We build municipal machines to order in small lots, mostly for town services and property managers.
Several of them want a remote-controlled, battery-driven tracked snow blower for yards and pavements, which can also carry grit.

1. Volume: 30 a year. Aim for 25,000 euro of parts and labour each, and 10,000 euro for all special tooling.
2. Clear fresh snow 250 mm deep in one pass, over a strip at least 850 mm wide and no narrower than its own tracks. Throw it 5 m to the left or right, with the direction set from the remote control.
3. Carry 500 kg of bagged grit on a flat area of at least 800 x 400 mm.
4. Drive at 20 km/h between sites. Stand laden on a 20° ramp with the power off.
5. Pass a 1.25 m gate, be no longer than 2.5 m, and pack to 1.1 m high for transport. In use, its radio aerial must reach 1.5 m, above parked cars.
6. Weigh about 500 kg empty.
7. Work from −25 to +50 °C in slush and road salt. Keep 100 mm of ground clearance when travelling.
8. Charge from our 51.2 V lithium chargers at up to 50 A. Last eight hours of light duty.
9. A stop button or a lost radio signal must bring everything to rest within 3 s, even if software has failed. A dead machine must be towable.
10. A stone in the snow must not wreck the drive. Wear parts are changed outdoors with hand tools.

We have laser cutting, press brakes, rolls, saws, welding, turning, milling and plastic printing in house. Suppliers nearby do castings, forgings, mouldings, gears, springs, plating, powder coating, rubber, extrusions, woodwork and circuit boards.

## Design

## What the loads come to

The machine weighs about 565 kg empty, so I design for 1,065 kg laden, or 10.45 kN. Each track bears 5.2 kN, and each of its four wheel stations 1.3 kN. Turning on the spot on dry paving loads the track drives most. A kerb or a stone loads the arms and the head.

## Choosing the layout

| Question | Taken | Alternative | Why it loses |
|---|---|---|---|
| Moving snow | One auger that gathers and throws | Auger plus separate impeller | About 250 mm longer, 2.45 m of the allowed 2.5, and a gearbox between the two |
| Driving the tracks | Gear motor on each drive shaft | Single chain stage, 9:1 | 13 and 117 teeth at 12.7 mm pitch need a 473 mm wheel; the tub is under 400 mm high inside |
| Lifting the head | Winch and rope | Electric cylinder | 0.37 m lever × 30° needs 0.19 m of stroke, plus a slot so that the head can float; a slack rope floats by itself |
| Carrying the wheels | Sprung arms | Wheels fixed to a beam | Saves eight springs, but every kerb edge at 20 km/h goes straight into the hull |
| Closing the hull | Bolted steel panels | Moulded shell | Its mould would use up the tooling budget |

The battery lies low in a welded tub, between the tracks. The load deck is the tub's lid, the gear motors lie at the tail and the head hangs under the nose.

## Can each drive do its work?

| Axis | Needs | Has |
|---|---|---|
| Each track | Pivoting laden at friction 0.9: 0.9 × 10.45 kN × 0.68 m / 4 / 0.786 m = 2.0 kN; × 80 mm = 163 N m | 82 N m rated, 240 peak; reducer good for 300 |
| Lift | 93 kg × 9.81 × 0.55 m / 0.37 m = 1.4 kN of rope pull | 4.5 kN, limited by its converter |
| Auger | 21 kg/s of light snow at 3 km/h × (13.1 m/s)² = 3.6 kW, or 40 N m | 43 N m rated, 105 peak; that leaves 3 N m for cutting and friction, so 3 km/h is to be tested |
| Chute | 20 N m to break light ice, equal to 180 N on its handle | 22 N m |

The 3 kW track motors turn at 5,940 rpm for 20 km/h, within their 6,000. At peak pull the 35 mm drive shaft carries about 4 kN some 140 mm outside its bearing: 560 N m / 4,209 mm³ = 133 MPa, but just inside the bearing its neck is only 30 mm: about 460 N m / 2,651 mm³ = 174 MPa, reversed at each turn. Fatigue there and at the keyway must be worked out before release. A piloted bearing unit on the tub wall and a plain flanged one on a bulkhead hold it.

## Wheels that give way

Each arm swings ±15° and moves its twin wheels by about 41 mm. The front springs have 9.5 mm wire and the rear ones 8.5 mm, because the front also carries the head. A polyurethane buffer inside each spring stops the arm before the coils close.

Arms, rollers and idler sit on a beam that is held to the tub by four M12 bolts. The beam comes off from outside, as its nuts are welded inside the tub.

## A head that survives stones

The auger is 300 mm across, with toothed flights that feed four paddles in the middle. A grooved M6 bolt couples the drive stub to it: 2 × 20.4 mm² × 310 MPa × 15 mm = 190 N m. That is above the motor's peak of 105 N m, so only a blow breaks it. A toothed belt on 22 and 64 teeth brings the speed down to 860 rpm.

The skids hold the scraper about 2 mm off the road. Scraper and skids are bolted in slots. Rubber buffers catch the push frame when the head drops off a kerb.

## Deck and hull

The deck stands on eight pads over the frame. If its three 25 mm box ribs carried the 4.9 kN alone over 446 mm, they would see 91 N m / 1,308 mm³ = 70 MPa. Two hooks hold its front and two bolts its tail, so it comes off for service.

To save weight most outer panels are only 2 mm thick. The tub, with 3 mm belly and 4 mm sides, carries the load.

## Materials and processes at 30 a year

| Pieces | Material | Process, and what it asks |
|---|---|---|
| Tub, panels, beams, head | Mild steel S235 | Laser, brake, welding; flat blanks and plain bends, powder coated after welding |
| Skid soles; scraper | S355; 450 HB wear steel | Laser; brake for the soles, ground edge for the scraper |
| Drive shafts, auger stubs, pins | C45 | Turned; stub journals kept free of zinc |
| Sprocket wheels | Acetal | Milled from bar; 120 a year don't pay for a mould |
| Sprocket hubs | Aluminium 6061 | Turned, broached, anodised |
| Slip ring, keepers | Acetal | Laser cut from sheet |
| Chute gear guard, aerial frame | ASA | Printed; no tool |
| Controller heat sinks | Aluminium 6063 | Sawn from stock extrusion |

Tracks, wheels, reducers, motors, brakes, winch, battery and controllers are bought from catalogues. The main special tool left is the one that presses the auger's flights.

## Power, cables and stopping

The pack holds 51.2 V × 160 Ah = 8.2 kWh and has its own 50 A charging port. Two fans on the tail blow over the gear motors and the controllers' heat sinks. The air leaves by slots in and under the nose.

The cables to the head pass through sealed plugs in the nose and hang in loops, so they follow the lift. The aerial lead runs through the foot of a folding mast.

The stop buttons, the receiver, the brake releases and the charging cap open a two-channel safety relay. The controllers then brake tracks and auger. After 1.5 s a delayed contact cuts the power and sets the spring-applied brakes, without software. For towing, two handles on the tail release the track brakes.

## Building and servicing it

1. Weld and coat the tub; fit bearing units, gear motors and shafts.
2. Build each beam on the bench with its arms and inner wheels, then bolt it on.
3. Slide on the tracks with the idlers slack; add sprockets and outer wheels, then tension.
4. Fit fans, controllers, battery and wiring, then panels, winch and deck.
5. Weld the auger and bore its hubs in line. Build the head, shim the push frame to it and pin it on.

Shear bolts, scraper, skids and outer wheels are changed from outside. An inner wheel is slow work, because track and beam must come off.

## Check against the brief

The design can't be released until the buyer has agreed to the weight and the drive shafts' fatigue has been worked out.

| Target | Verdict |
|---|---|
| 25,000 euro; 10,000 tooling | Not costed; served by laser-cut steel, milled sprockets, printed guards and catalogue drives |
| 850 mm strip, as wide as the tracks | Met: the scraper is 976 mm wide, as are the tracks, with 1,024 mm between end plates. The skid soles are only 30 mm wide, to clear it by 3 mm; soles of 36 mm would leave room for 964 mm, 6 mm a side less than the tracks |
| 250 mm of snow | Met for the opening, about 310 mm over the road; feed to be tested |
| Throw 5 m, left or right | Swing met, ±95°; distance to be tested |
| 500 kg on 800 x 400 mm | Area met, 947 x 460 mm; load to be tested over bumps |
| 20 km/h | Gearing allows 20.2; to be tested laden, as only about 1.0 kN of thrust is left there |
| Stand on 20° | Met: 2 × 216 N m / 80 mm = 5.4 kN, enough for about 31° if the tracks grip |
| Width 1.25 m | Met: 1,105 mm over the belt guard's bolts |
| Length 2.5 m | Met: about 2,200 mm with the head lowest and the chute ahead |
| Height 1.1 m; aerial 1.5 m | Met: about 920 mm packed; aerial tip at 1,684 mm |
| 500 kg empty | Missed: 565 kg. Question to the buyer: will that do? Taking the 65 kg out of the 88 kg battery would cost most of the eight hours |
| −25 to +50 °C, slush | To be tested |
| 100 mm clearance | 127 mm under the lift buffers' seats at rest; to be tested laden and braking, when the front springs give and the nose dips. With the front arms on their buffers and the rear ones hanging, it dips 22 + 41 × 473 / 680 = 51 mm, to 76 mm: raise the seats or stiffen the front springs, unless a sum keeps the dip under 27 mm |
| 51.2 V, 50 A charging | Met: a 51.2 V pack, with port and socket for 50 A |
| Eight hours' light duty | To be tested; it allows 1.0 kW on average |
| Rest within 3 s | To be tested. If a controller fails at top speed, it takes 1.5 s until the brakes set, then 5.6 m/s × 1,065 kg / 5.4 kN = 1.1 s, or 2.6 s in all; a relay with a delay of 2.5 s would make that 3.6 s. With the controllers working, 5.6 − 3 × 1.5 = 1.1 m/s are left when the brakes set, and they take 0.2 s more: 1.7 s. The brakes thus also end each emergency stop from top speed, so their heat and wear are to be tested laden, and so is the 2.6 s with the controllers off, as holding brakes may grip less at speed. The auger's brake also sets at 1.5 s and needs about 1 s: 2.5 s, to be tested too. With the controllers off and friction under 5.6 / (9.81 × 1.5) = 0.38, the tracks slide beyond 3 s from top speed, so speed on snow must be limited |
| Towable | Hand releases and two tow eyes are there; the catch that locks the releases out is part of the bought pull controls and isn't drawn; the pull is to be tested |
| Stones; hand tools | Shear bolt to be tested; scraper, skids and shear bolts met, by M8 and M6 bolts within a spanner's reach; changing wheels and tracks outdoors to be tried |

Weak spots:
- With all motors at rated power, the battery lasts under an hour.
- The chute stands upright with the head raised, so it leans 20° forward at work.
- The belt guard stands 13 mm outside the head's left wing and will take knocks.
- The track tensioner has no recoil spring; the arms must give way to what gets into the track. Whether they spare band and shaft from a stone is still to be worked out; if not, the tensioner needs a spring.
- An ordinary M6 bolt in place of the shear bolt would hold too long, so a warning plate and spare bolts must be added.
- The panel seams only shed water, so the tub has drains and each electric unit has a housing of its own.

design.py (build123d, millimetres) builds the pieces and their assembly, and ends with product, the parts list, where each made piece names the folder of its shop programs. Its other words: bodies: what moves as one, the first standing still; joins: how the copies of a body hold; joints: a tree, each at 0 in the pose drawn; stops: copies that meet at the end of a range; couples: gears, screws, belts and cables; springs: their two ends; cables: drawn only; order: each copy with the way it comes from, and how far; show: about six seconds of the product at work; bends: pressed aside as the other moves; carries: the load of its use; yearly: how many are made in a year; spec: the ratings, loads, sizes and flows of such a product; drives: what moves each axis; tools: tool points with their payload. Part 1 of 6:

FILE: design.py
"""Tracked robotic snow blower: an electric carrier with a winch-lifted, single-stage auger head.

x points forward, y to the machine's left. Pieces that come in pairs are laid out on the left and repeated on the right.
"""
import math

from build123d import *


X, Y, Z = Vector(1, 0, 0), Vector(0, 1, 0), Vector(0, 0, 1)
CLEAR = {3: 3.4, 4: 4.5, 5: 5.5, 6: 6.6, 8: 9, 10: 11, 12: 13}  # clearance holes
PITCH = {3: 0.5, 4: 0.7, 5: 0.8, 6: 1, 8: 1.25, 10: 1.5, 12: 1.75, 16: 2}  # ISO metric coarse
HEX = {5: (8, 3.5, 4.7, 6.2), 6: (10, 4, 5.2, 7), 8: (13, 5.3, 6.8, 9.2), 10: (16, 6.4, 8.4, 11.4), 12: (18, 7.5, 10.8, 14.4), 16: (24, 10, 14.8, 19.6)}  # across flats, bolt head, nut, nut with insert
CAP, WASHER = {3: 5.5, 4: 7, 5: 8.5, 6: 10, 8: 13}, {6: (6.4, 12, 1.6), 8: (8.4, 16, 1.6), 12: (13, 24, 2.5), 20: (21, 37, 3)}  # ISO 4762 heads, ISO 7089 washers
LARGE_WASHER = {6: (6.4, 18, 1.6), 12: (13, 37, 3)}  # ISO 7093
SLIP = 0.3  # play of a tube or axle in the cut hole that it is welded into

# Hull: the faces on which the bolted panels lie
PANEL_T, SEAM = 2, 0.3
SIDE_Y, SKIRT_LOW, SKIRT_TOP = 498, 410, 459
ROOF_Y, ROOF_Z = 402, 541
REAR_X, SHOULDER_END, ROOF_END = -681, 523, 490
NOSE_X, NOSE_Z, NOSE_Y, NOSE_RAKE = 720, 462, 450, 17
RIB_X, RIB_W, RIB_T, RIB_R = (-650, -406, -124, 167, 453), 40, 6, 6
SKIRT_BOLT_Z, SHOULDER_BOLTS, ROOF_BOLT_Y = 428, (14, 108), (256, 360)
NOSE_SKIRT_BOLTS = ((537, 428), (655, 423))  # x, z
CORNER_BOLTS = ((547, 474), (686, 431), (537, 417))  # x, y
GLACIS_BOLT_S, GLACIS_BOLT_Y, HATCH_BOLT_Y = (38, 217), (256, 368), 218  # s runs down the glacis
FRONT_BOLT_S, FRONT_BOLT_Y = 35, (292, 374)  # s runs down the front
POST_Y, POST_W, POST_LOW, NOSE_RIB_Y, NOSE_RIB_W, BACKING_MARGINS = 237, 74, 250, 333, 110, (3, 2.8)
HATCH_S, HATCH_Y, HATCH_T, HATCHWAY_S, HATCHWAY_Y = (16, 243), 231, 5, (32, 210), 190
HATCH_FOAM, HATCH_PAD_T, HATCH_PAD_D = 3, 2, 14  # pads set how far the foam is squeezed
DECK_X, DECK_Y, DECK_T, DECK_LIP, DECK_NOSE, DECK_HOLE_X = (-460, 487), 233, 3, 33, 14, (-369, 393)
DECK_FOAM, DECK_FOAM_W, DECK_PAD_T, DECK_PAD = 3, 8, 2, (40, 8)  # the deck's load goes through the pads
DECK_RIB_X, DECK_RIB, DECK_HOOK_Y, DECK_BOLT_Y = (-250, 0, 250), 25, 110, 100
WELL_Y, WELL_Z = 205, 470
STUB_X, STUB_Y, PLUG_D, GROMMET_D, SWITCH_HOLE = (-500, -445, -290), 388, 16, 12, 22.3
CONNECTOR, POWER_CONNECTOR = (32, 22, 70, 41), (58, 32, 100, 70)  # thread, length of socket and of plug, nut across flats
CHUTE_SOCKET, AUGER_SOCKET = (28, 90), (104, 140)  # down the front and across
CHARGING_SOCKET, STOP_BUTTON_AT = (100, 439), (350, 475)  # y and z on the tail
TOW_EYE_Z, TOW_EYE_L, TOW_EYE_H, TOW_EYE_D, TOW_EYE_HOLE = 290, 32, 90, 56, 28

# Tub and frame
TUB_Y, TUB_SIDE_T, BELLY_T, BELLY_R = 278, 4, 3, 9
FLOOR_Z, TAIL_CHAMFER, CHIN_X, KNEE_Z = 143, 58, 479, 242
FRAME, FRAME_WALL, RAIL_Y = 40, 4, 230
CROSS_X, BEARER_X = (-446, 413), (-212, 352)
BULKHEAD_Y, BULKHEAD_T, BULKHEAD_TOP, BULKHEAD_HOLE, BULKHEAD_WINDOW = 72, 10, 385, 50, (-480, -272, 185, 340)
WALL_POST_W, WALL_POST_END, WALL_POST_T, DRAIN_D, DRAIN_X = 64, 36, 10, 8, (-420, 70, 430)
BEARER_STRIP, TUBE_STRIP, PLUG_WELD_D, PLUG_WELD_AT = (28, 10), (25, 6), 10, 50  # tapped strips inside the tubes

# Aerial mast, on the right shoulder
MAST, MAST_WALL, MAST_Y, MAST_X, MAST_PIVOT = 45, 2, -452.5, (-577, 80), (-552, 580)
MAST_CHEEK_T, MAST_FOOT_T, MAST_FOOT_X, MAST_REST_X, MAST_LEAD_X = 5, 4, (-672, -515), -108, -425
MAST_FOOT_BOLT_X, MAST_FOOT_S, MAST_STOP_D, MAST_STOP_RISE, MAST_REST_TOP = -534, (3, 120), 10, 28, 570
MAST_SLEEVE_D, MAST_SLEEVE_L, MAST_BORE = 20, 52, 10.2
CONE_WASHER = (10.5, 23, 2.5, 2.7)  # DIN 6796 for M10: bore, outside, thickness and height as tightened
MAST_CHEEK = ((-645, 567), (-625, 597), (-588, 620), (-556, 620), (-556, 652), (-526, 652))  # the outer cheek's back and top
MAST_CHEEK_HOLES = ((-612, 578), (-586, 561))
AERIAL_FRAME = ((0, 10), (122, 10), (187, -110), (64, -116), (27, -40), (0, -10))
AERIAL_WINDOWS = (((32, -8), (94, -3), (114, -101), (74, -101)), ((112, -5), (120, -5), (164, -98), (132, -98)))
AERIAL_D, AERIAL_X, AERIAL_Z, AERIAL_T, AERIAL_FEED, AERIAL_CUFF = 16, (-400, 552), 588, 8, (-158, 12), (22, 24)
SOCKET, SOCKET_WALL, SOCKET_X, SOCKET_SCREW_X = 22, 2.5, (-325, -172), (-302, -205)
LUG_X, LUG_Y, LUG_TOP, LUG_T, LUG_L = -578, 412, 577, 6, 80

# Running gear
TRACK_Y, TRACK_W, TRACK_PITCH, TRACK_PITCHES, BAND_T, KNOB_H = 393, 190, 50.5, 57, 10, 18
KNOB_Y, KNOB_W, KNOB_L, KNOB_T, CROSS_RIB = (39, 78), 32, 26, 10, (30, 9)
HORN_Y, HORN_H, HORN_FOOT, HORN_TIP = (14, 36), 18, 30, 10  # the drive lugs inside the band, which run between the beam's plates
GUIDE_Y, GUIDE_FOOT, GUIDE_TIP, TOP_SPEED = (54, 64), 22, 12, 20  # the horns that run between the twin wheels; km/h
WHEEL_D, ROLLER_D, WHEEL_W, WHEEL_SEAT = 144, 130, 30, 72
WHEEL_BEARING = (20, 47, 14, 28.6)  # 6204: bore, outside, width, inner ring
TYRE_SQUEEZE = 0.5  # of tyre and band, where a wheel bears on the track
WHEEL_Z = KNOB_H + BAND_T + WHEEL_D / 2 - TYRE_SQUEEZE
ROLLER_X, ROLLER_Z, IDLER_X, TENSION_TRAVEL = (-189, 279), 281, 585, (-28, 10)
SPROCKET_TEETH, SPROCKET_T, DRIVE_X = 10, 20, -561
POCKET_AT, POCKET_D, POCKET_PLAY, TOOTH_R = 67.5, 26, 1, 3  # the round of a pocket clears the path of a lug's tip as it rolls in and out
SPROCKET_R = SPROCKET_TEETH * TRACK_PITCH / math.tau - BAND_T / 2
DRIVE_Z = ROLLER_Z + ROLLER_D / 2 - SPROCKET_R
BOGIE_X, PIVOT_X, PIVOT_Z, STATION_X, ARM_SWING = 240, 21, 157, 100, 15
BEAM_GAP, BEAM_T, BEAM_TOP, BEAM_REAR = 80, 6, 311, -479
BEAM_BOLTS = ((-358, 242), (-70, 242), (108, 242), (370, 234))
BEAM_BELLY = ((-479, 262), (-450, 250), (-371, 220), (-296, 175), (-262, 106), (-218, 106), (-180, 155), (-124, 190), (151, 189), (178, 171),
              (218, 106), (262, 106), (321, 172), (373, 212), (560, 238), (618, 243))  # the beam's lower edge
SPACER_D, SPACER_NECK = 45, 24
WELD_NUT, WHEEL_SPACER = (19, 10), (25, 10)  # DIN 929 M12: across flats and height; under the bolt of a wheel that faces the tub
AXLE_D, AXLE_TAP, PIVOT_D, PIVOT_TUBE_D = 28, 31, 20, 30
ARM_BUSH, LIFT_BUSH = (20, 23, 21.5, 30), (25, 28, 21.5, 35)  # bore, seat, length, flange
BUSH_FLANGE, END_PLAY, PIN_TAILS = 1.5, 0.5, (23, 32)  # threaded ends of pivot and lift pins
CHEEK_T, CHEEK_GAP, CHEEK_R, CHEEK_HUB_R, CHEEK_HEEL = 6, 50, 20, 24, 50
SPRING_X, SPRING_LOW, SPRING_BORE, SPRING_FITTED = 51, 152, 37, 102
REAR_SPRING, FRONT_SPRING = (8.5, 5, 116), (9.5, 5, 116)  # wire, coils and free length; the front ones carry the head too
SEAT_D, SEAT_T, SEAT_SPIGOT, STOP_BAR_D, STOP_BAR_Z = 58, 6, (34, 8), 16, 120
BUMP_D, BUMP_L, BUMP_STUD, BUMP_TAP, ANVIL_D = 30, 16, 10, 15, 12  # a short buffer on a steel post inside each spring, and the flat top of the seat's spigot
TENSION_PLATE_X, TENSION_PLATE_T, TENSION_PLATE_H, SPRING_PLATE_L, SPRING_PLATE_T = 488, 8, 56, 204, 8
CARRIER_D, TENSION_SCREW_L, SPANNER_SLOT = 55, 120, (13, 246, 299)  # the slot's width, lower and upper end
DISC_D, DISC_T, FACE_DISC_D, FACE_DISC_T, DISC_Y, DISC_BOLTS, DISC_BOLT_R = 230, 4, 176, 3, 496, 5, 42
HUB_D, HUB_SPIGOT = 104, 55

# Track drives
SHAFT_D, SHAFT_NECK, SHAFT_Y, SHAFT_TAPER, SHAFT_COLLAR = 35, 30, (31, 494), (223, 231), (44, 10)
UNIT_D, UNIT_PCD, UNIT_FLANGE, UNIT_H, UNIT_SPIGOT, UNIT_RING = 135, 110, 11, 26, (90, 8), (SHAFT_D, 46.1, -2.5, 40.4)  # piloted bearing unit UCFC207; ring: bore, outside and ends
INNER_SIDE, INNER_BOLTS, INNER_FLANGE, INNER_H, INNER_RING = 108, 83, 14, 31, (SHAFT_NECK, 39.7, 2.1, 40.2)  # flanged bearing unit UCF206
SEAL_D, SEAL_W, PILOT_SEAT, SEAL_SEAT, SEAL_PLATE_T = 52, 7, 4.5, 12, 15  # DIN 3760 seal 35 x 52 x 7
TRACK_RATIO, REDUCER_Y, REDUCER_R, REDUCER_W, REDUCER_NOSE, REDUCER_FLANGE = 9, 160, 70, 110, 115, 16
HOLLOW_D, HOLLOW_COLLAR, INPUT_D, TORQUE_ARM, TORQUE_SLEEVE = 45, (60, 15), 32, 98, 40
MOTOR_D, MOTOR_L, MOTOR_FLANGE, MOTOR_BOLTS, MOTOR_SPIGOT, MOTOR_SHAFT, MOTOR_SHAFT_L, MOTOR_RPM = 150, 150, 10, 124, 110, 20, 40, 3000
MOTOR_SPIGOT_L, INPUT_L = 3.5, REDUCER_NOSE - HOLLOW_D / 2 - 1
MOTOR_BOX, MOTOR_FINS = (16, 44, -80, -30), (30, 3, 126)  # the terminal box: height, width and ends; the fins: number, thickness and root
MOTOR_CORE = (30, 10 - MOTOR_L, -10)  # the rotor between its bearings: diameter and ends
BRAKE_D, BRAKE_L, BRAKE_PCD, BRAKE_DISC, BRAKE_HUB = 128, 57.4, 112, (9, 18), (34, 29)  # the disc's two faces; the hub's diameter and end
RELEASE_L, RELEASE_TILT, RELEASE_PIVOT, RELEASE_PIN, RELEASE_TRAVEL = 185, 30, 40, 8, 30
PULL_D, PULL_L, PULL_NUT = 22, 80, (27, 5)  # the hand release on the tail: thread, length, and its nut across flats and high
KEYS = {20: (6, 6, 3.5, 2.8), 25: (8, 7, 4, 3.3), 30: (8, 7, 4, 3.3), 35: (10, 8, 5, 3.3)}  # DIN 6885 by shaft: width, height, depth in shaft and in hub
HUB_KEY_L, REDUCER_KEY_L, AUGER_KEY_L = 63, 80, 25

# Winch and hitch
PLINTH_S, PLINTH_Y, PLINTH_FOOT_Y, PLINTH_H, PLINTH_T, PLINTH_BOLT_S, PLINTH_BOLT_Y = (32, 205), 154, 186, 62, 5, (48, 189), 173
WINCH_S, WINCH_RISE, WINCH_BOLT_Y, WINCH_POLE_D, DRUM_Y, ROPE_D, ROPE_DRUM_D = 119, 50, (-36, 52), 10, (-30, 46), 5, 56
MOUNT_W, MOUNT_T, MOUNT_TOP, MOUNT_BOLT_S = 64, 8, 457, (27, 72, 195)
MOUNT_CHIN, CHIN_BOLT, EAR_L, EAR_R, SWITCH_AT, SWITCH_OUT = 160, 143, 122, 26, 35, 5.2  # under the nose
EAR_TOP, EAR_TOE, EAR_TOE_H = 290, 152, 24  # the ears run up the front past a bolt, and forward from the pivot to the buffer's seat
BUFFER_D, BUFFER_H, BUFFER_STUD, BUFFER_LEVER, BUFFER_TOUCH = 50, 45, 10, 190, 2.5  # a buffer meets each arm at this dip, and is squeezed by 40% at the greatest
BUFFER_SEAT, BUFFER_SEAT_T, BUFFER_PAD, BUFFER_PAD_T = (100, 218), 12, 56, 6
LIFT_PIVOT, LIFT_REACH, LIFT_ANGLE, LIFT_DIP, LIFT_PIN_D, LIFT_BOSS_D = (595, 165), 586, 20, 8, 25, 36
LIFT_OVERRUN, STOP_NOSE = 2, (68, 82)  # how far the head can rise past its switches, and where the push arm then meets the mount
PUSH_ARM_T, PUSH_ARM_R, PUSH_ARM_H, PUSH_TUBE, PUSH_TUBE_X, PUSH_BOLTS = 10, 25, 84, 50, -290, ((-200, -22), (-200, 22))
PUSH_ARM_CRANK, PUSH_ARM_BAY = ((100, 40), (150, 88), (205, 88)), ((135, 2), (262, -42))  # from the pivot: over the buffer, and the feet of the bay round it
HITCH_BOLT, HITCH_GAP, HITCH_T, HITCH_TOP, STRUT_T, HITCH_SLEEVE_D = (-274, 206), 44, 6, 235, 8, 20
FORK_GAP = 2.5  # push frame and hitch sleeve go on to the head's ribs and lugs with this gap, which is then shimmed
ROPE_TAIL, ROPE_CLIP_AT = 82, (48, 70)

# Blower head: x and z from the auger's axis, with the skids level
HEAD_Y, END_T, SHELL_T, SHELL_R = 512, 4, 3, 3
SHELL = ((152, 142), (114, 180), (94, 160), (-75, 184), (-160, 99), (-160, -95), (-112, -143))  # outside
END_PLATE = ((-163, -103, 100), (-106, -160, 157), (-75, -160, 188), (78, -160, 188), (140, -85, 188))  # x, lower and upper edge
WING, WING_FLARE, SIGHT_HOLE, WING_HOLE = ((172, -47, 165), (198, -21, 140)), 28, (-19, 175), (185, 110)
SCRAPER_T, SCRAPER_W, SCRAPER_Y, SCRAPER_GAP, SCRAPER_BOLTS = 6, 72, 488, 3, 5  # it reaches as far out as the tracks
SCRAPER_BOLT_AT, SCRAPER_SLOT = 52, 22
SKID_LOW, SKID_T, SKID_W, SKID_BRACKET_W, SKID_BRACKET_T, SKID_BRACKET_TOP, SKID_BOLT_X, SKID_BOLT_Z = -166, 5, 30, 28, 5, -47, (-137, 93), -95
SKID_BEND_R = 10
SKID_ROCKER = (-88, SKID_LOW - 4)  # the sole is lowest beside the scraper's edge, so that the head stands there as the hull pitches
SKID = ((-193, -114), (-148, SKID_LOW), SKID_ROCKER, (84, SKID_LOW), (129, -108))  # the sole
AUGER_D, AUGER_ROOT_D, AUGER_TUBE_D, AUGER_TUBE_WALL, AUGER_Y = 300, 264, 70, 3, 467
FLIGHT_T, FLIGHT_LEAD, FLIGHT_TEETH, FLIGHT_HALVES, FLIGHT_START_Y, AUGER_PHASE = 3, 200, 6, 4, 66, 70
PADDLES, PADDLE_Y, PADDLE_T, PADDLE_R, PADDLE_RIM = 4, 63, 4, 146, 26
STUB_D, SHEAR_Y, SHEAR_HOLE, AUGER_HUB_D, AUGER_HUB_Y, AUGER_SLEEVE = 30, 479, 6.1, 50, (440, 487), (30, 2)
SHEAR_D, SHEAR_L, SHEAR_WAIST, SHEAR_GROOVE_R = 6, 60, 5.1, 2
AUGER_BEARING, AUGER_BEARING_Y, AUGER_FLOAT = (25, 52, 18, 31), 494, 4  # self-aligning 2205: bore, outside, width, inner ring; the right one floats so far either way
HOUSING_D, HOUSING_T, HOUSING_BODY_D, HOUSING_BOSS_D, HOUSING_LIP_D, HOUSING_BOLT_R = 92, 4, 58, 32, 47, 37
CIRCLIP_T, CIRCLIP_BACK, CIRCLIP_LUG, CIRCLIP_GAP, CIRCLIP_HOLE = 2, 4.7, 6.7, 7.6, 2.5  # DIN 472 52 x 2, behind the left bearing
CIRCLIP_GROOVE_D, CIRCLIP_GROOVE_W, CIRCLIP_LAND = 55, 2.15, 4.5  # its groove to DIN 472, and the bore that is left beyond it
BELT_PITCH, BELT_W, BELT_BACK, BELT_LAND, BELT_TOOTH = 8, 21, 1.6, 0.7, (1.3, 2.5)  # section 8M about its pitch line; a tooth's centre and radius
AUGER_BELT, BELT_Y, BELT_ANGLE, PULLEY_W, PULLEY_HUB = (64, 22, 112), 539, 80, 24, (44, 17)  # teeth of pulley, pinion and belt
AUGER_MOTOR, AUGER_MOTOR_BODY, AUGER_MOTOR_L, AUGER_MOTOR_COWL, AUGER_MOTOR_BOLTS, AUGER_MOTOR_SPIGOT, AUGER_MOTOR_RPM = 130, 124, 250, 50, 102.5, 110, 2500
CRADLE_T, CRADLE_BOLTS, CRADLE_TRAVEL = 6, ((-66, 118), (-66, 148), (114, 112), (114, 142)), 3
GUARD_R, GUARD_Y, GUARD_T, GUARD_POSTS = (90, 42), (HEAD_Y + END_T + CRADLE_T + SEAM, 555), 2, (110, 205)
COVER_T, COVER_Y, COVER_REAR, COVER_TOP, COVER_FRONT, COVER_BOLT_Y = 1.5, 136, -50, (151, 335), 173, (165, 455)
VENT, VENT_PITCH, VENT_Z, INLET, OUTLET_VENT, BAFFLE_Y, GLAND_Y = (90, 5), 10, 265, (186, 9), (450, 11), 240, 330  # the middle and number of slots in the cover's back
GLAND_D, GLAND_L, GLAND_OUT = 32, 19, 6  # the motor's gland stands out through a slot in the cover's back
BASE_T, BASE_Z, BASE_KNEE, BASE_RISE = 3, 191, 95, 8.5
STAY_X, STAY_Y, STAY_TOP, STAY_T = (-268, -203), 62, 294, 8

# Chute: z from the top of its flange
CHUTE_AT, CHUTE_POSE, CHUTE_SWING = (-9, 230), -70, 95
OUTLET_D, COLLAR_D, COLLAR_H, COLLAR_T, COLLAR_SEAM = 180, 182, 61, 2, -53
OUTLET_MOUTH = ((97, -51), (29, -51), (-91, -171))  # its lower edge in side view
FLANGE_D, FLANGE_T, RING_D, RING_T, SLIP_T, KEEPER_T, KEEPER_R = 262, 4, 202, 3, 2.5, 6, 111
KEEPERS = (60, 0, 120, 240, 300)  # the first lies over the shell's lip; the chute's tab takes the sixth place
GEAR_M, SECTOR_TEETH, PINION_TEETH, GEAR_T, PINION_AZIMUTH, BRACKET_Z = 3, 82, 17, 6, 145, -32
CHUTE_SHAFT, CHUTE_SQUARE = 16, 12
GEAR_GUARD, GEAR_GUARD_H, GEAR_GUARD_GAP, GEAR_GUARD_SCREW, GEAR_LID_T = (42, 43), 33, 2.5, (14, 36), 2  # its outer end and half width about the pinion
CHUTE_T, CHUTE_CORNER, CHUTE_DEPTHS, CHUTE_FOOT = 1.5, 34, (112, 96, 82, 78), (-96, 38)
CHUTE_RUNS = ((85, 9), (90, 28), (108, 47))  # length and lean of the back
DEFLECTOR_L, DEFLECTOR_CORNER, DEFLECTOR_SWING, CLAMP_R, CLAMP_ANGLE = 90, 20, 50, 70, 123
DEFLECTOR_SIDE, DEFLECTOR_EAR = ((84, -22, 24), (60, -56, 68), (35, -45, 82)), 22  # depth, lower and upper edge
LEAF_T, LEAF_W, KNUCKLE_D, RIVET_PITCH, HANDLE, HANDLE_TURN = 1.5, 134, 5, 42, (30, 8, 105), (13, 18)
TAB_W, TAB_T, TAB_TOP, TAB_STUD = 40, 4, 45, 30  # behind the chute

# Cooling: two fans on the tail blow over gear motors and heat sinks, past the battery and out under the nose
FAN_AT, FAN, FAN_T, FAN_BORE, FAN_HUB, FAN_SCREWS = (205, 310), 120, 38, 116, 54, 105  # y and z on the tail
FAN_PLATE, FAN_PLATE_T, FAN_BOLTS, HOOD, HOOD_T = (140, 174), 3, (100, 154), (124, 120, 45), 1.5
SLOT_W, GRILLE_PITCH, SLOT_PITCH, CHIN_SLOTS, SINK_SLOTS = 6, 9, 12, (26, 120), (5, 100)  # number and length
SINK_H, SINK_T, SINK_FINS = 32, 5, (5, 2.5, 11)  # fins on each side of the screws, their thickness and pitch

# Electrics
BATTERY_X, BATTERY_Y, BATTERY_H, BATTERY_BOLT_Y = (-198, 338), 200, 245, 150
SHELF_X, SHELF_Y, SHELF_BOLT_X, SHELF_T = (-455, -232), 205, (-315, -245), 3
CONTROLLER_AT, SHELF_UNITS = (-360, 143), {"Contactor": -415, "Fuse block": -345, "Negative bar": -280}
NOSE_UNIT_S, AUGER_BRAKE_Y = 140, -142  # the auger's controller and brake, inside the front
TRAY_X, TRAY_Y, TRAY_LIP, MOUNT_H, TRAY_BOLTS = (-125, 335), 196, 35, 20, ((-105, 168), (315, 168))
BOARD, BOARD_T, BOARD_HOLES, BOARD_RISE = (130, 90), 1.6, (120, 80), 8
UNITS = {"Motor controller": (170, 110, 50, 5), "Contactor": (84, 56, 60, 4), "Fuse block": (136, 56, 34, 6), "Negative bar": (116, 30, 22, 7), "Main fuse": (110, 36, 28, 2),
         "Converter": (110, 60, 34, 3), "Winch relay": (100, 70, 44, 5), "Receiver": (84, 50, 24, 4), "Winch converter": (174, 100, 62, 4), "Auxiliary fuses": (96, 40, 30, 3),
         "Control fuse": (70, 24, 24, 2), "Safety relay": (130, 56, 30, 9), "Chute driver": (90, 56, 24, 4), "Braking chopper": (170, 110, 50, 2),
         "Auger brake": (110, 80, 56, 2)}  # length over the ears, width, height, terminals
BOX, BOX_WALL, BOX_LID, BOX_SCREWS, ENTRY_Z, ENTRY_PITCH = (180, 130, 44), 3, 8, (164, 114), 34, 12
ENTRIES = ({"receiver": 5, "right bus": 5, "right brake": 5, "contactor": 5, "left brake": 5, "left bus": 5, "relay": 4, "stop": 6},
           {"winch": 5, "right switch": 4, "winch sensor": 4, "left switch": 4, "auger brake": 5, "chute bus": 5, "auger bus": 5, "supply": 6})  # the cables through the box's rear and front wall
BATTERY_POLES, BATTERY_PORT, SIDE_GROMMET, STOP_GROMMET = (-140, 140), 85, (-330, 462), (-365, 462)
SOCKETS = {"stop": (-40, 36), "contactor": (-23, 37), "right brake": (-11, 37), "left brake": (1, 37), "auger brake": (13, 37), "winch": (29, 37), "supply": (-57, 10), "relay": (-57, -22), "chute bus": (44, -8),
           "right bus": (-46, -37), "left bus": (-29.5, -37), "auger bus": (-13, -37), "receiver": (4, -37), "right switch": (26, -37), "left switch": (42, -37), "winch sensor": (50, 12)}  # on the control board


# ---------------------------------------------------------------- helpers

def polar(r, degrees):
    return Vector(r * math.cos(math.radians(degrees)), r * math.sin(math.radians(degrees)))


def seat(at, way, along=None):
    """A place whose z points that way."""
    return Location(Plane(origin=at, x_dir=along, z_dir=way))


def upright(y):
    """The place of a plate that is drawn in side view."""
    return seat((0, y, 0), -Y, X)


def side_view(point, y=0):
    point = Vector(point)
    return Vector(point.X, y, point.Y)


def mirrored(v):
    return Vector(v.X, -v.Y, v.Z)


def plates(*left):
    """Right and left places of a piece that is turned over for the other side."""
    return [seat(mirrored(p.origin), -mirrored(p.z_dir), mirrored(p.x_dir)) for p in map(Plane, left)] + list(left)


def rounds(*left):
    """Right and left places of a piece that faces the other way on the other side."""
    return [seat(mirrored(p.origin), mirrored(p.z_dir), mirrored(p.x_dir)) for p in map(Plane, left)] + list(left)


def behind(places, grip):
    """The places of the nuts on these bolts."""
    return [p * Pos(0, 0, -grip) * Rot(180, 0, 0) for p in places]


def local(piece, names):
    """The places of these fasteners as the last copy of a piece sees them."""
    return [AT[piece][-1].inverse() * p for name in names for p in AT[name]]


def holes(d, piece, *names, reach=30):
    """In a plate's sketch: a hole for each of these fasteners that stands on it."""
    with Locations(*[(p.position.X, p.position.Y) for p in local(piece, names) if abs(Plane(p).z_dir.Z) > 0.999 and abs(p.position.Z) < reach]):
        Circle(d / 2, mode=Mode.SUBTRACT)


def bores(d, piece, *names, depth=16):
    """In a part: a hole under the head of each of these fasteners."""
    with Locations(*[p * Pos(0, 0, 1 - depth / 2) for p in local(piece, names)]):
        Cylinder(d / 2, depth + 2, mode=Mode.SUBTRACT)


def outline(points):
    """In a sketch: the face inside these corners."""
    points = [Vector(p) for p in points]
    area = sum(a.X * b.Y - a.Y * b.X for a, b in zip(points, points[1:] + points[:1]))
    Polygon(*[(p.X, p.Y) for p in (points if area > 0 else points[::-1])], align=None)


def window(x0, x1, y0, y1, r=0, mode=Mode.ADD):
    """In a sketch: a rectangle between these edges."""
    with Locations(((x0 + x1) / 2, (y0 + y1) / 2)):
        RectangleRounded(abs(x1 - x0), abs(y1 - y0), r, mode=mode) if r else Rectangle(abs(x1 - x0), abs(y1 - y0), mode=mode)


def disc(d, z0, z1, at=(0, 0), mode=Mode.ADD):
    """In a part: a cylinder along z."""
    with Locations((*at, (z0 + z1) / 2)):
        Cylinder(d / 2, abs(z1 - z0), mode=mode)


def block(x0, x1, y0, y1, z0, z1, mode=Mode.ADD):
    with Locations(((x0 + x1) / 2, (y0 + y1) / 2, (z0 + z1) / 2)):
        Box(abs(x1 - x0), abs(y1 - y0), abs(z1 - z0), mode=mode)


def turned(*corners):
    """In a part: a body of revolution about z. A corner of its half section is (r, z), or (r, z, chamfer)."""
    points, section = [Vector(c[0], c[1]) for c in corners], []
    for k, (corner, p) in enumerate(zip(corners, points)):
        section += [p + (q - p).normalized() * corner[2] for q in (points[k - 1], points[(k + 1) % len(points)])] if len(corner) > 2 else [p]
    with BuildSketch(Plane.XZ) as half:
        outline(section)
    revolve(half.sketch, Axis.Z)


def corners_at(sketch, *points):
    return [sketch.vertices().sort_by_distance(Vector(p))[0] for p in points]


def bent(stations, t, r, gap=0):
    """Sheet that is bent about z, inside radius r. A station is a corner of the section and the sheet's two edges there: (x, y, z0, z1).
    The metal lies to the left of that line, from gap to gap + t."""
    points = [Vector(s[0], s[1]) for s in stations]
    ways = [(b - a).normalized() for a, b in zip(points, points[1:])]
    turns = [0, *[round(math.degrees(math.atan2(a.cross(b).Z, a.dot(b))), 6) for a, b in zip(ways, ways[1:])], 0]
    radii = [r + t + gap if turn > 0 else gap - r for turn in turns]
    backs = [radius * math.tan(math.radians(turn / 2)) for radius, turn in zip(radii, turns)]
    with BuildPart() as sheet:
        for k, way in enumerate(ways):
            left, (low0, high0), (low1, high1) = Z.cross(way), stations[k][2:], stations[k + 1][2:]
            start, end = points[k] + way * backs[k], points[k + 1] - way * backs[k + 1]
            with BuildSketch(Plane(start + left * (gap + t), way, -left)):
                outline([(0, low0), ((end - start).length, low1), ((end - start).length, high1), (0, high0)])
            extrude(amount=t)
            if turns[k + 1]:
                with BuildSketch(Plane(end, left, way)):
                    window(gap, gap + t, low1, high1)
                revolve(axis=Axis(end + left * radii[k + 1], Z * math.copysign(1, turns[k + 1])), revolution_arc=abs(turns[k + 1]))
    return sheet.part


def strip(points, width, t, r, gap=0):
    """Bent sheet of one width."""
    return bent([(p.X, p.Y, -width / 2, width / 2) for p in map(Vector, points)], t, r, gap)


def box_tube(side, wall, length):
    """Square hollow section along z."""
    with BuildPart() as tube:
        with BuildSketch():
            RectangleRounded(side, side, 1.5 * wall)
            RectangleRounded(side - 2 * wall, side - 2 * wall, 0.5 * wall, mode=Mode.SUBTRACT)
        extrude(amount=length / 2, both=True)
    return tube.part


def facet(corners, rise):
    """The place of a hull panel, this far outside its corners."""
    a, b, c = corners[:3]
    normal = (b - a).cross(c - a).normalized()
    normal *= math.copysign(1, normal.dot(a - Vector(0, 0, SKIRT_LOW)))
    return seat(a + normal * rise, normal, b - a)


def facet_outline(piece, corners, margin):
    """In a sketch: a hull panel's outline, drawn in by a margin."""
    outline([Plane(AT[piece][-1]).to_local_coords(c) for c in corners])
    offset(amount=-margin, kind=Kind.INTERSECTION)


def on_facet(corners, x, y=None, z=None):
    """The place of a bolt on a hull panel, by two of its coordinates."""
    plane = Plane(facet(corners, PANEL_T))
    return seat(plane.intersect(Axis((x, y, 0), Z) if z is None else Axis((x, 0, z), Y)), plane.z_dir, plane.x_dir)


def pitch_radius(teeth):
    return teeth * BELT_PITCH / math.tau


def belt_layout(teeth1, teeth2, count):
    """A toothed belt round a pulley at the origin, which has a gap on +y, and a pinion on +x: their distance, the centres of the belt's teeth, and the way of a gap in the pinion."""
    r1, r2, apart = pitch_radius(teeth1), pitch_radius(teeth2), count * BELT_PITCH / 4
    for _ in range(30):
        lean = math.degrees(math.asin((r1 - r2) / apart))
        wrap1, wrap2 = teeth1 * (0.5 + lean / 180), teeth2 * (0.5 - lean / 180)
        run = (count - wrap1 - wrap2) / 2
        apart = math.hypot(run * BELT_PITCH, r1 - r2)
    far, teeth, r1, r2 = Vector(apart, 0), [], r1 - BELT_TOOTH[0], r2 - BELT_TOOTH[0]
    for k in range(count):
        s = (k - lean * teeth1 / 360) % count
        if s < run:
            teeth.append(polar(r1, 90 - lean) + polar(s * BELT_PITCH, -lean))
        elif s < run + wrap2:
            gap = 90 - lean - (s - run) * 360 / teeth2
            teeth.append(far + polar(r2, gap))
        elif s < 2 * run + wrap2:
            teeth.append(far + polar(r2, lean - 90) - polar((s - run - wrap2) * BELT_PITCH, lean))
        else:
            teeth.append(polar(r1, lean - 90 - (s - 2 * run - wrap2) * 360 / teeth1))
    return apart, teeth, gap


def track_layout():
    """The wheels that the track wraps, clockwise from the sprocket: centre, radius, and the outward ways at which it arrives and leaves."""
    wheels = [(Vector(DRIVE_X, DRIVE_Z), SPROCKET_R), (Vector(IDLER_X, ROLLER_Z), ROLLER_D / 2),
              *[(Vector(way * (BOGIE_X + STATION_X), WHEEL_Z), WHEEL_D / 2 - TYRE_SQUEEZE) for way in (1, -1)]]
    ways = [math.degrees(math.atan2((b - a).Y, (b - a).X) + math.acos((ra - rb) / (b - a).length)) for (a, ra), (b, rb) in zip(wheels, wheels[1:] + wheels[:1])]
    return [(centre, r, ways[k] + (ways[k - 1] - ways[k]) % 360, ways[k]) for k, (centre, r) in enumerate(wheels)]


def track_pitches(count=TRACK_PITCHES):
    """A place for each pitch on the inside of the band, with y outward. The first lies on top of the sprocket."""
    wraps, stretches = track_layout(), []
    for (a, ra, _, leave), (b, rb, arrive, onward) in zip(wraps, wraps[1:] + wraps[:1]):
        stretches.append(((b + polar(rb, leave) - a - polar(ra, leave)).length, a, ra, leave, 0))
        stretches.append((math.radians(arrive - onward) * (rb + BAND_T / 2), b, rb, arrive, arrive - onward))
    pitch, places = sum(s[0] for s in stretches) / count, []
    for k in range(count):
        along = k * pitch
        for length, centre, r, way, turn in stretches:
            if along < length:
                way -= turn * along / length
                places.append(Location(centre + polar(r, way) + polar(0 if turn else along, way - 90), (0, 0, way - 90)))
                break
            along -= length
    return places


def tooth_gap(teeth):
    """The gap between two involute teeth, about +x, with backlash."""
    pitch_r = GEAR_M * teeth / 2
    base_r, root_r, tip_r = pitch_r * math.cos(math.radians(20)), pitch_r - 1.25 * GEAR_M, pitch_r + GEAR_M + 0.8
    involute = lambda r: math.degrees(math.tan(a := math.acos(min(1, base_r / r))) - a)
    flank = [polar(r, 90 / teeth + math.degrees(0.2 / pitch_r) + involute(r) - involute(pitch_r)) for r in (root_r, pitch_r, tip_r)]
    with BuildSketch() as gap:
        with BuildLine():
            ThreePointArc(*flank)
            Line(flank[2], mirrored(flank[2]))
            ThreePointArc(*map(mirrored, flank[::-1]))
            Line(mirrored(flank[0]), flank[0])
        make_face()
    return gap.sketch


# ---------------------------------------------------------------- lines and frames that follow from the sizes

def front_x(z):
    return NOSE_X - (NOSE_Z - z) * math.tan(math.radians(NOSE_RAKE))


WAIST, EAVE = Vector(SHOULDER_END, SIDE_Y, SKIRT_TOP), Vector(ROOF_END, ROOF_Y, ROOF_Z)
BROW, JAW = Vector(NOSE_X, ROOF_Y, NOSE_Z), Vector(front_x(SKIRT_LOW), NOSE_Y, SKIRT_LOW)
HEM = Vector(SHOULDER_END, SIDE_Y, SKIRT_LOW)
GLACIS = seat((ROOF_END, 0, ROOF_Z), (BROW - EAVE).cross(Y), BROW - EAVE)
GLACIS_L = (BROW - EAVE).length
FRONT = seat((NOSE_X, 0, NOSE_Z), side_view(polar(1, -NOSE_RAKE)), side_view(polar(1, -90 - NOSE_RAKE)))
TIP = Plane(facet((WAIST, EAVE, BROW), 0)).intersect(Axis(JAW, Plane(FRONT).z_dir.cross((JAW - HEM).cross(Z))))  # where corner facet, nose skirt and front meet
TAIL_X = REAR_X - BELLY_T
SKIRT = (Vector(TAIL_X + 8, SIDE_Y, SKIRT_LOW), HEM, WAIST, Vector(TAIL_X - 2, SIDE_Y, SKIRT_TOP))
SHOULDER = (Vector(TAIL_X - 2, SIDE_Y, SKIRT_TOP), WAIST, EAVE, Vector(TAIL_X + 4, ROOF_Y, ROOF_Z))
NOSE_SKIRT, CORNER = (HEM, JAW, TIP, WAIST), (WAIST, TIP, BROW, EAVE)
SLOPE = Vector(0, ROOF_Y - SIDE_Y, ROOF_Z - SKIRT_TOP).normalized()  # up the left shoulder
KNEE, CHIN = Vector(front_x(KNEE_Z), KNEE_Z), Vector(CHIN_X, FLOOR_Z)
CHIN_WAY = (KNEE - CHIN).normalized()
CHIN_IN = Z.cross(CHIN_WAY)
BELLY = (Vector(front_x(SKIRT_LOW), SKIRT_LOW), KNEE, CHIN, Vector(REAR_X + TAIL_CHAMFER, FLOOR_Z), Vector(REAR_X, FLOOR_Z + TAIL_CHAMFER), Vector(REAR_X, SKIRT_LOW))  # inside
TUB_IN, FENDER_TOP, FRAME_TOP, ROOF_TOP = TUB_Y - TUB_SIDE_T, SKIRT_LOW + BELLY_T, ROOF_Z - RIB_T, ROOF_Z + PANEL_T
OPENING_X, OPENING_Y = (CROSS_X[0] + FRAME / 2, CROSS_X[1] - FRAME / 2), RAIL_Y - FRAME / 2
WELL_X, DECK_Z, DECK_BOLT_Z = CROSS_X[0] - FRAME / 2 - PANEL_T, ROOF_TOP + DECK_PAD_T, ROOF_Z - FRAME / 2
HATCH_TOP = PANEL_T + HATCH_PAD_T + HATCH_T
WINCH = GLACIS * Pos(WINCH_S, 0, PLINTH_H + WINCH_RISE) * Rot(-90, 0, 0)  # z to the left, y down to the plinth
WINCH_POLES = [Vector(x, 42, DRUM_Y[1] + z) for x, z in ((14, 128), (-6, 116))]
MAST_HALF = MAST_SLEEVE_L / 2 + 0.05
AERIAL_Y = MAST_Y - MAST / 2 - SOCKET + SOCKET_WALL + AERIAL_D / 2

BEAM_OUT = BEAM_GAP / 2 + BEAM_T
AXLE_END = WHEEL_SEAT + WHEEL_BEARING[2]
ARM_AXLE = Vector(STATION_X - PIVOT_X, WHEEL_Z - PIVOT_Z)
SEAT_LOW, SPRING_TOP = SPRING_LOW - SEAT_T - PIVOT_Z, SPRING_LOW + SPRING_FITTED
ANVIL_H = SEAT_T + SEAT_SPIGOT[1] + (SEAT_SPIGOT[0] - ANVIL_D) / 2 * math.tan(math.radians(ARM_SWING))
BUMP_TOP = PIVOT_Z + Vector(SPRING_X + ANVIL_D / 2, SEAT_LOW + ANVIL_H).rotate(Axis.Z, ARM_SWING).Y + BUMP_L
PIVOT_TUBE_L, PIVOT_PIN_L = BEAM_GAP - 2 * (BUSH_FLANGE + END_PLAY), WASHER[PIVOT_D][2] + BEAM_T + BEAM_GAP
SPROCKET_IN = sum(HORN_Y) / 2 - SPROCKET_T / 2
SPROCKET_OUT = SPROCKET_IN + SPROCKET_T
SHOULDER_Y, HOLLOW_END = TRACK_Y - SPROCKET_OUT, REDUCER_Y - REDUCER_W / 2 - HOLLOW_COLLAR[1]
REDUCER_KEY_END, BULKHEAD_OUT = HOLLOW_END + 1 + REDUCER_KEY_L, BULKHEAD_Y + BULKHEAD_T
DRIVE = seat((DRIVE_X, 0, DRIVE_Z), Y, Z)  # z outward along the left shaft, x toward its keys
REDUCER = seat((DRIVE_X, REDUCER_Y, DRIVE_Z), Y, X)
MOTOR = seat((DRIVE_X + REDUCER_NOSE, REDUCER_Y, DRIVE_Z), -X, Y)  # it lies forward of the reducer, with z into it and its terminal box outboard
BRAKE = MOTOR * Pos(0, 0, -MOTOR_L) * Rot(180, 0, 0)

HEAD = Pos(side_view(LIFT_PIVOT)) * Rot(0, -LIFT_ANGLE, 0) * Pos(LIFT_REACH, 0, 0)
END_OUT = HEAD_Y + END_T
MOUNT_GAP = (KNEE - Vector(LIFT_PIVOT)).dot(CHIN_IN) - BELLY_T - MOUNT_T  # from the lift's axis to the mount
CHIN_LEAN = math.degrees(math.atan2(CHIN_WAY.Y, CHIN_WAY.X))
BUFFER_LOW = LIFT_PIVOT[1] - EAR_R
PAD_LOW = Vector(BUFFER_LEVER + BUFFER_D / 2 - 1, BUFFER_H - EAR_R).rotate(Axis.Z, BUFFER_TOUCH).Y  # over the push arm's middle line
LIFT_BOSS_L = MOUNT_W - 2 * (MOUNT_T + BUSH_FLANGE + END_PLAY)
AUGER_APART, BELT_TEETH, AUGER_MOTOR_PHASE = belt_layout(*AUGER_BELT)
AUGER_MOTOR_AT, AUGER_RATIO = polar(AUGER_APART, BELT_ANGLE), AUGER_BELT[0] / AUGER_BELT[1]
AUGER = HEAD * seat((0, 0, 0), Y, side_view(polar(1, BELT_ANGLE + 90)))  # z to the left, x toward the key
AUGER_ROTOR = HEAD * seat(side_view(AUGER_MOTOR_AT, END_OUT), Y, side_view(polar(1, BELT_ANGLE + AUGER_MOTOR_PHASE)))
AUGER_GLAND = Vector(COVER_REAR - GLAND_OUT - AUGER_MOTOR_AT.X, 0, GLAND_Y - END_OUT)  # on the auger motor
SLEEVE_Y = AUGER_BEARING_Y + AUGER_BEARING[2], BELT_Y - PULLEY_HUB[1]
JOURNAL_R = AUGER_BEARING[0] / 2 + 0.005  # k6
STUB_END, AUGER_KEY_Y = BELT_Y + PULLEY_W / 2 + 0.6, SLEEVE_Y[1] + 1 + AUGER_KEY_L / 2
SCRAPER_EDGE = Vector(SHELL[-1]) + polar((SHELL[-1][1] - SKID_ROCKER[1] - SCRAPER_GAP) * math.sqrt(2), -45)
SCRAPER = HEAD * seat(side_view(SCRAPER_EDGE), side_view(polar(1, 45)), Y)  # its upper face; y up the shell
BASE_TOP = BASE_Z + BASE_T
BASE_SLOPE = HEAD * seat(side_view((BASE_KNEE, BASE_Z)), side_view(polar(1, 90 + BASE_RISE)), side_view(polar(1, BASE_RISE)))
COVER_NOSE = Vector(COVER_FRONT, BASE_Z + (COVER_FRONT - BASE_KNEE) * math.tan(math.radians(BASE_RISE)) + (BASE_T + COVER_T) / math.cos(math.radians(BASE_RISE)))

OUTLET = HEAD * Pos(side_view(CHUTE_AT)) * Rot(0, LIFT_ANGLE, 0)
CHUTE = OUTLET * Rot(0, 0, CHUTE_POSE)
RING_TOP, GEAR_LOW = -FLANGE_T - SLIP_T, -FLANGE_T - GEAR_T
GEARS_APART = GEAR_M * (SECTOR_TEETH + PINION_TEETH) / 2
CHUTE_MOTOR = OUTLET * Rot(0, 0, PINION_AZIMUTH) * Pos(GEARS_APART, 0, BRACKET_Z)
CHUTE_MOTOR_BOLTS = ((-8, 19), (-8, -19), (32, 19), (32, -19))
CHUTE_BACK = [Vector(CHUTE_FOOT) + sum((polar(length, 90 - lean) for length, lean in CHUTE_RUNS[:k]), Vector()) for k in range(len(CHUTE_RUNS) + 1)]
RUNS = [CHUTE * seat(side_view(p), side_view(polar(1, 90 - lean)), side_view(polar(1, -lean))) for p, (_, lean) in zip(CHUTE_BACK, CHUTE_RUNS)]  # z along the back, x into the channel
HINGE = RUNS[-1] * Pos(-CHUTE_T - LEAF_T / 2, 0, CHUTE_RUNS[-1][0] + KNUCKLE_D / 2 + 1)
DEFLECTOR_Y = COLLAR_D / 2 + CHUTE_T + 0.05
CLAMP = polar(CLAMP_R, CLAMP_ANGLE)  # along the back, into the channel

BATTERY_LOW = FLOOR_Z + FRAME
BATTERY_TOP, SHELF_TOP = BATTERY_LOW + BATTERY_H, BULKHEAD_TOP + SHELF_T
TRAY_TOP = BATTERY_TOP + MOUNT_H + SHELF_T


# ---------------------------------------------------------------- where each copy stands: the right side first, then the left

AT = {}

# Hull weldment
AT["Belly"] = [upright(0)]
AT["Tub side"] = plates(upright(TUB_Y - TUB_SIDE_T / 2))
AT["Fender"] = plates(Pos(0, 0, SKIRT_LOW + BELLY_T / 2))
AT["Rear panel"] = [seat((REAR_X - BELLY_T / 2, 0, 0), X, Y)]
AT["Bulkhead"] = AT["Tow eye"] = plates(upright(BULKHEAD_Y + BULKHEAD_T / 2))
AT["Floor bearer"] = [seat((x, 0, FLOOR_Z + FRAME / 2), Y, X) for x in BEARER_X]
AT["Rear cross tube"], AT["Front cross tube"] = [[seat((x, 0, ROOF_Z - FRAME / 2), Y, X)] for x in CROSS_X]
AT["Bearer strip"] = [Pos(x, 0, BATTERY_LOW - FRAME_WALL - BEARER_STRIP[1] / 2) for x in BEARER_X]
AT["Tube strip"] = [seat((CROSS_X[0] - FRAME / 2 + FRAME_WALL + TUBE_STRIP[1] / 2, 0, DECK_BOLT_Z), -X, Z)]
AT["Wall post"], AT["Short wall post"] = [plates(*[upright(TUB_IN - WALL_POST_T / 2) * Pos(p) for p in bolts]) for bolts in (BEAM_BOLTS[:-1], BEAM_BOLTS[-1:])]
AT["Rail"] = plates(seat((sum(CROSS_X) / 2, RAIL_Y, FRAME_TOP - FRAME / 2), X, Y))
AT["Rib"] = plates(*[seat((x, 0, 0), X, Y) for x in RIB_X])
AT["Nose post"], AT["Nose rib"] = plates(upright(POST_Y)), plates(upright(NOSE_RIB_Y))

AT["Skirt backing"], AT["Corner backing"] = plates(facet(NOSE_SKIRT, -RIB_T / 2)), plates(facet(CORNER, -RIB_T / 2))

# Panels
AT["Skirt"], AT["Nose skirt"], AT["Corner facet"] = [plates(facet(corners, PANEL_T / 2)) for corners in (SKIRT, NOSE_SKIRT, CORNER)]
AT["Shoulder right"], AT["Shoulder left"] = [[p] for p in plates(facet(SHOULDER, PANEL_T / 2))]
AT["Roof"], AT["Glacis"], AT["Front plate"] = [Pos(0, 0, ROOF_Z + PANEL_T / 2)], [GLACIS * Pos(0, 0, PANEL_T / 2)], [FRONT * Pos(0, 0, BELLY_T / 2)]
AT["Well"], AT["Well wall"] = [seat(((REAR_X + WELL_X) / 2 + 0.25, 0, 0), X, Y)], [seat((WELL_X + PANEL_T / 2, 0, 0), X, Y)]
AT["Hatch gasket"], AT["Hatch"] = [GLACIS * Pos(0, 0, PANEL_T + HATCH_FOAM / 2)], [GLACIS * Pos(0, 0, HATCH_TOP - HATCH_T / 2)]
AT["Deck gasket"], AT["Deck"] = [Pos(0, 0, ROOF_TOP + DECK_FOAM / 2)], [Pos(0, 0, DECK_Z)]
AT["Deck pad"] = rounds(*[Pos(x, OPENING_Y + DECK_FOAM_W + 1 + DECK_PAD[1] / 2, ROOF_TOP + DECK_PAD_T / 2) for x in (*RIB_X[1:-1], CROSS_X[1])])
AT["Deck rib"] = [seat((x, 0, DECK_Z - DECK_RIB / 2), Y, X) for x in DECK_RIB_X]
AT["Deck hook"] = plates(upright(DECK_HOOK_Y))
AT["Skirt bolt"] = rounds(*[on_facet(SKIRT, x, z=SKIRT_BOLT_Z) for x in RIB_X])
shoulder_bolts = {x: rounds(*[on_facet(SHOULDER, x, z=SKIRT_TOP + SLOPE.Z * s + 1) for s in SHOULDER_BOLTS]) for x in (*RIB_X, MAST_FOOT_BOLT_X)}
mast_feet = RIB_X[0], RIB_X[2]
AT["Shoulder bolt"] = [p for x in RIB_X for p in shoulder_bolts[x][2 * (x in mast_feet):]]
AT["Foot bolt"] = [p * Pos(0, 0, MAST_FOOT_T) for x in mast_feet for p in shoulder_bolts[x][:2]]
AT["Bracket bolt"] = [p * Pos(0, 0, MAST_FOOT_T) for p in shoulder_bolts[MAST_FOOT_BOLT_X][:1]]
AT["Bracket nut"] = behind(AT["Bracket bolt"], MAST_FOOT_T + PANEL_T)
AT["Roof bolt"] = rounds(*[Pos(x, y, ROOF_TOP) for x in RIB_X for y in ROOF_BOLT_Y])
AT["Nose skirt bolt"] = rounds(*[on_facet(NOSE_SKIRT, x, z=z) for x, z in NOSE_SKIRT_BOLTS])
AT["Corner bolt"] = rounds(*[on_facet(CORNER, x, y) for x, y in CORNER_BOLTS])
AT["Glacis bolt"] = rounds(*[GLACIS * Pos(s, y, PANEL_T) for s in GLACIS_BOLT_S for y in GLACIS_BOLT_Y])
AT["Hatch bolt"] = rounds(*[GLACIS * Pos(s, HATCH_BOLT_Y, HATCH_TOP) for s in GLACIS_BOLT_S])
AT["Hatch pad"] = [p * Pos(0, 0, -HATCH_T - HATCH_PAD_T / 2) for p in AT["Hatch bolt"]]
AT["Front bolt"] = rounds(*[FRONT * Pos(FRONT_BOLT_S, y, BELLY_T) for y in FRONT_BOLT_Y])
AT["Deck bolt"] = rounds(seat((WELL_X - DECK_T, DECK_BOLT_Y, DECK_BOLT_Z), -X, Y))
AT["Corner lug"] = [upright(LUG_Y)]
AT["Blanking plug"], AT["Stub aerial"] = [Pos(x, STUB_Y, ROOF_TOP) for x in STUB_X[:2]], [Pos(STUB_X[2], STUB_Y, ROOF_TOP)]

# Aerial mast
AT["Mast foot"] = AT["Rest foot"] = plates(facet(SHOULDER, PANEL_T + MAST_FOOT_T / 2))[:1]
AT["Mast outer cheek"], AT["Mast inner cheek"] = [[upright(MAST_Y + way * (MAST_HALF + MAST_CHEEK_T / 2))] for way in (-1, 1)]
AT["Mast stop"] = [seat((MAST_PIVOT[0] - (MAST + MAST_STOP_D) / 2, MAST_Y, MAST_PIVOT[1] + MAST_STOP_RISE), Y, X)]
AT["Mast rest"] = [seat((MAST_REST_X, 0, 0), X, Y)]
AT["Mast"] = [seat((sum(MAST_X) / 2, MAST_Y, MAST_PIVOT[1]), X, Y)]
AT["Mast sleeve"] = [seat(side_view(MAST_PIVOT, MAST_Y), Y, X)]
AT["Mast washer"] = [seat(side_view(MAST_PIVOT, MAST_Y + way * (MAST_HALF + MAST_CHEEK_T)), Y * way, X) for way in (-1, 1)]
AT["Mast bolt"], AT["Mast nut"] = [[p * Pos(0, 0, CONE_WASHER[3])] for p in AT["Mast washer"]]
AT["Aerial socket"] = [seat((sum(SOCKET_X) / 2, MAST_Y - (MAST + SOCKET) / 2, AERIAL_Z), X, Y)]
AT["Socket screw"] = [seat((x, AERIAL_Y - AERIAL_D / 2 - SOCKET_WALL, AERIAL_Z), -Y, X) for x in SOCKET_SCREW_X]
AT["Aerial rod"], AT["Aerial frame"] = [seat((AERIAL_X[0], AERIAL_Y, AERIAL_Z), X, Y)], [seat((AERIAL_X[1], AERIAL_Y, AERIAL_Z), -Y, X)]
AT["Stub aerial nut"] = behind(AT["Stub aerial"], PANEL_T)
AT["Cable tie"] = [seat((30, MAST_Y, MAST_PIVOT[1]), X, Y)]
AT["Lead grommet"] = [Pos(-610, -385, ROOF_TOP), seat((MAST_LEAD_X, MAST_Y - MAST / 2, MAST_PIVOT[1] + 4), -Y, X)]

# Running gear
STATIONS = [(bogie, way) for bogie in (-BOGIE_X, BOGIE_X) for way in (-1, 1)]
ARMS = plates(*[seat((bogie + way * PIVOT_X, TRACK_Y, PIVOT_Z), -Y * way, X * way) for bogie, way in STATIONS])
AT["Track"] = plates(upright(TRACK_Y))
AT["Beam outer plate"], AT["Beam inner plate"] = [plates(upright(TRACK_Y + way * (BEAM_GAP + BEAM_T) / 2)) for way in (1, -1)]
AT["Beam spacer"] = rounds(*[seat(side_view(p, TUB_Y), Y, X) for p in BEAM_BOLTS])
AT["Beam bolt"] = rounds(*[seat(side_view(p, TRACK_Y + BEAM_OUT), Y, X) for p in BEAM_BOLTS])
AT["Beam nut"] = behind(AT["Beam bolt"], TRACK_Y + BEAM_OUT - TUB_IN + WALL_POST_T)
AT["Spring plate"] = plates(*[Pos(x, TRACK_Y, SPRING_TOP + SPRING_PLATE_T / 2) for x in (-BOGIE_X, BOGIE_X)])
AT["Stop bar"] = rounds(*[seat((x, TRACK_Y, STOP_BAR_Z), Y, X) for x in (-BOGIE_X, BOGIE_X)])
AT["Tension plate"] = plates(seat((TENSION_PLATE_X, TRACK_Y, ROLLER_Z), X, Y))
AT["Tension screw"] = rounds(seat((IDLER_X - AXLE_D / 2 - TENSION_SCREW_L, TRACK_Y, ROLLER_Z), -X, Y))
AT["Tension nut"], AT["Jam nut"] = [rounds(seat((TENSION_PLATE_X + way * TENSION_PLATE_T / 2, TRACK_Y, ROLLER_Z), X * way, Y)) for way in (1, -1)]
AT["Arm cheek"] = [arm * Pos(0, 0, way * (CHEEK_GAP + CHEEK_T) / 2) for arm in ARMS for way in (-1, 1)]
AT["Pivot tube"] = ARMS
AT["Arm bush"] = [arm * Rot(turn, 0, 0) * Pos(0, 0, PIVOT_TUBE_L / 2) for arm in ARMS for turn in (0, 180)]
AT["Spring seat"] = [arm * seat((SPRING_X, SEAT_LOW, 0), Y, X) for arm in ARMS]
SPRING_FEET = [p * Pos(0, 0, SEAT_T) for p in AT["Spring seat"]]
AT["Rear spring"], AT["Front spring"] = SPRING_FEET[0:2] + SPRING_FEET[4:6], SPRING_FEET[2:4] + SPRING_FEET[6:8]
SPRING_HEADS = [p * Pos(0, 0, SPRING_FITTED) for p in SPRING_FEET]
AT["Bump post"] = AT["Bump stop"] = [p * Pos(0, 0, BUMP_TOP - SPRING_TOP) * Rot(180, 0, 0) for p in SPRING_HEADS]
AT["Pivot washer"] = rounds(*[seat((bogie + way * PIVOT_X, TRACK_Y + BEAM_OUT, PIVOT_Z), Y, X) for bogie, way in STATIONS])
AT["Pivot pin"] = [p * Pos(0, 0, WASHER[PIVOT_D][2]) for p in AT["Pivot washer"]]
AT["Pivot nut"] = behind(AT["Pivot washer"], 2 * BEAM_OUT)
AT["Wheel axle"] = rounds(*[seat((bogie + way * STATION_X, TRACK_Y, WHEEL_Z), Y, X) for bogie, way in STATIONS])
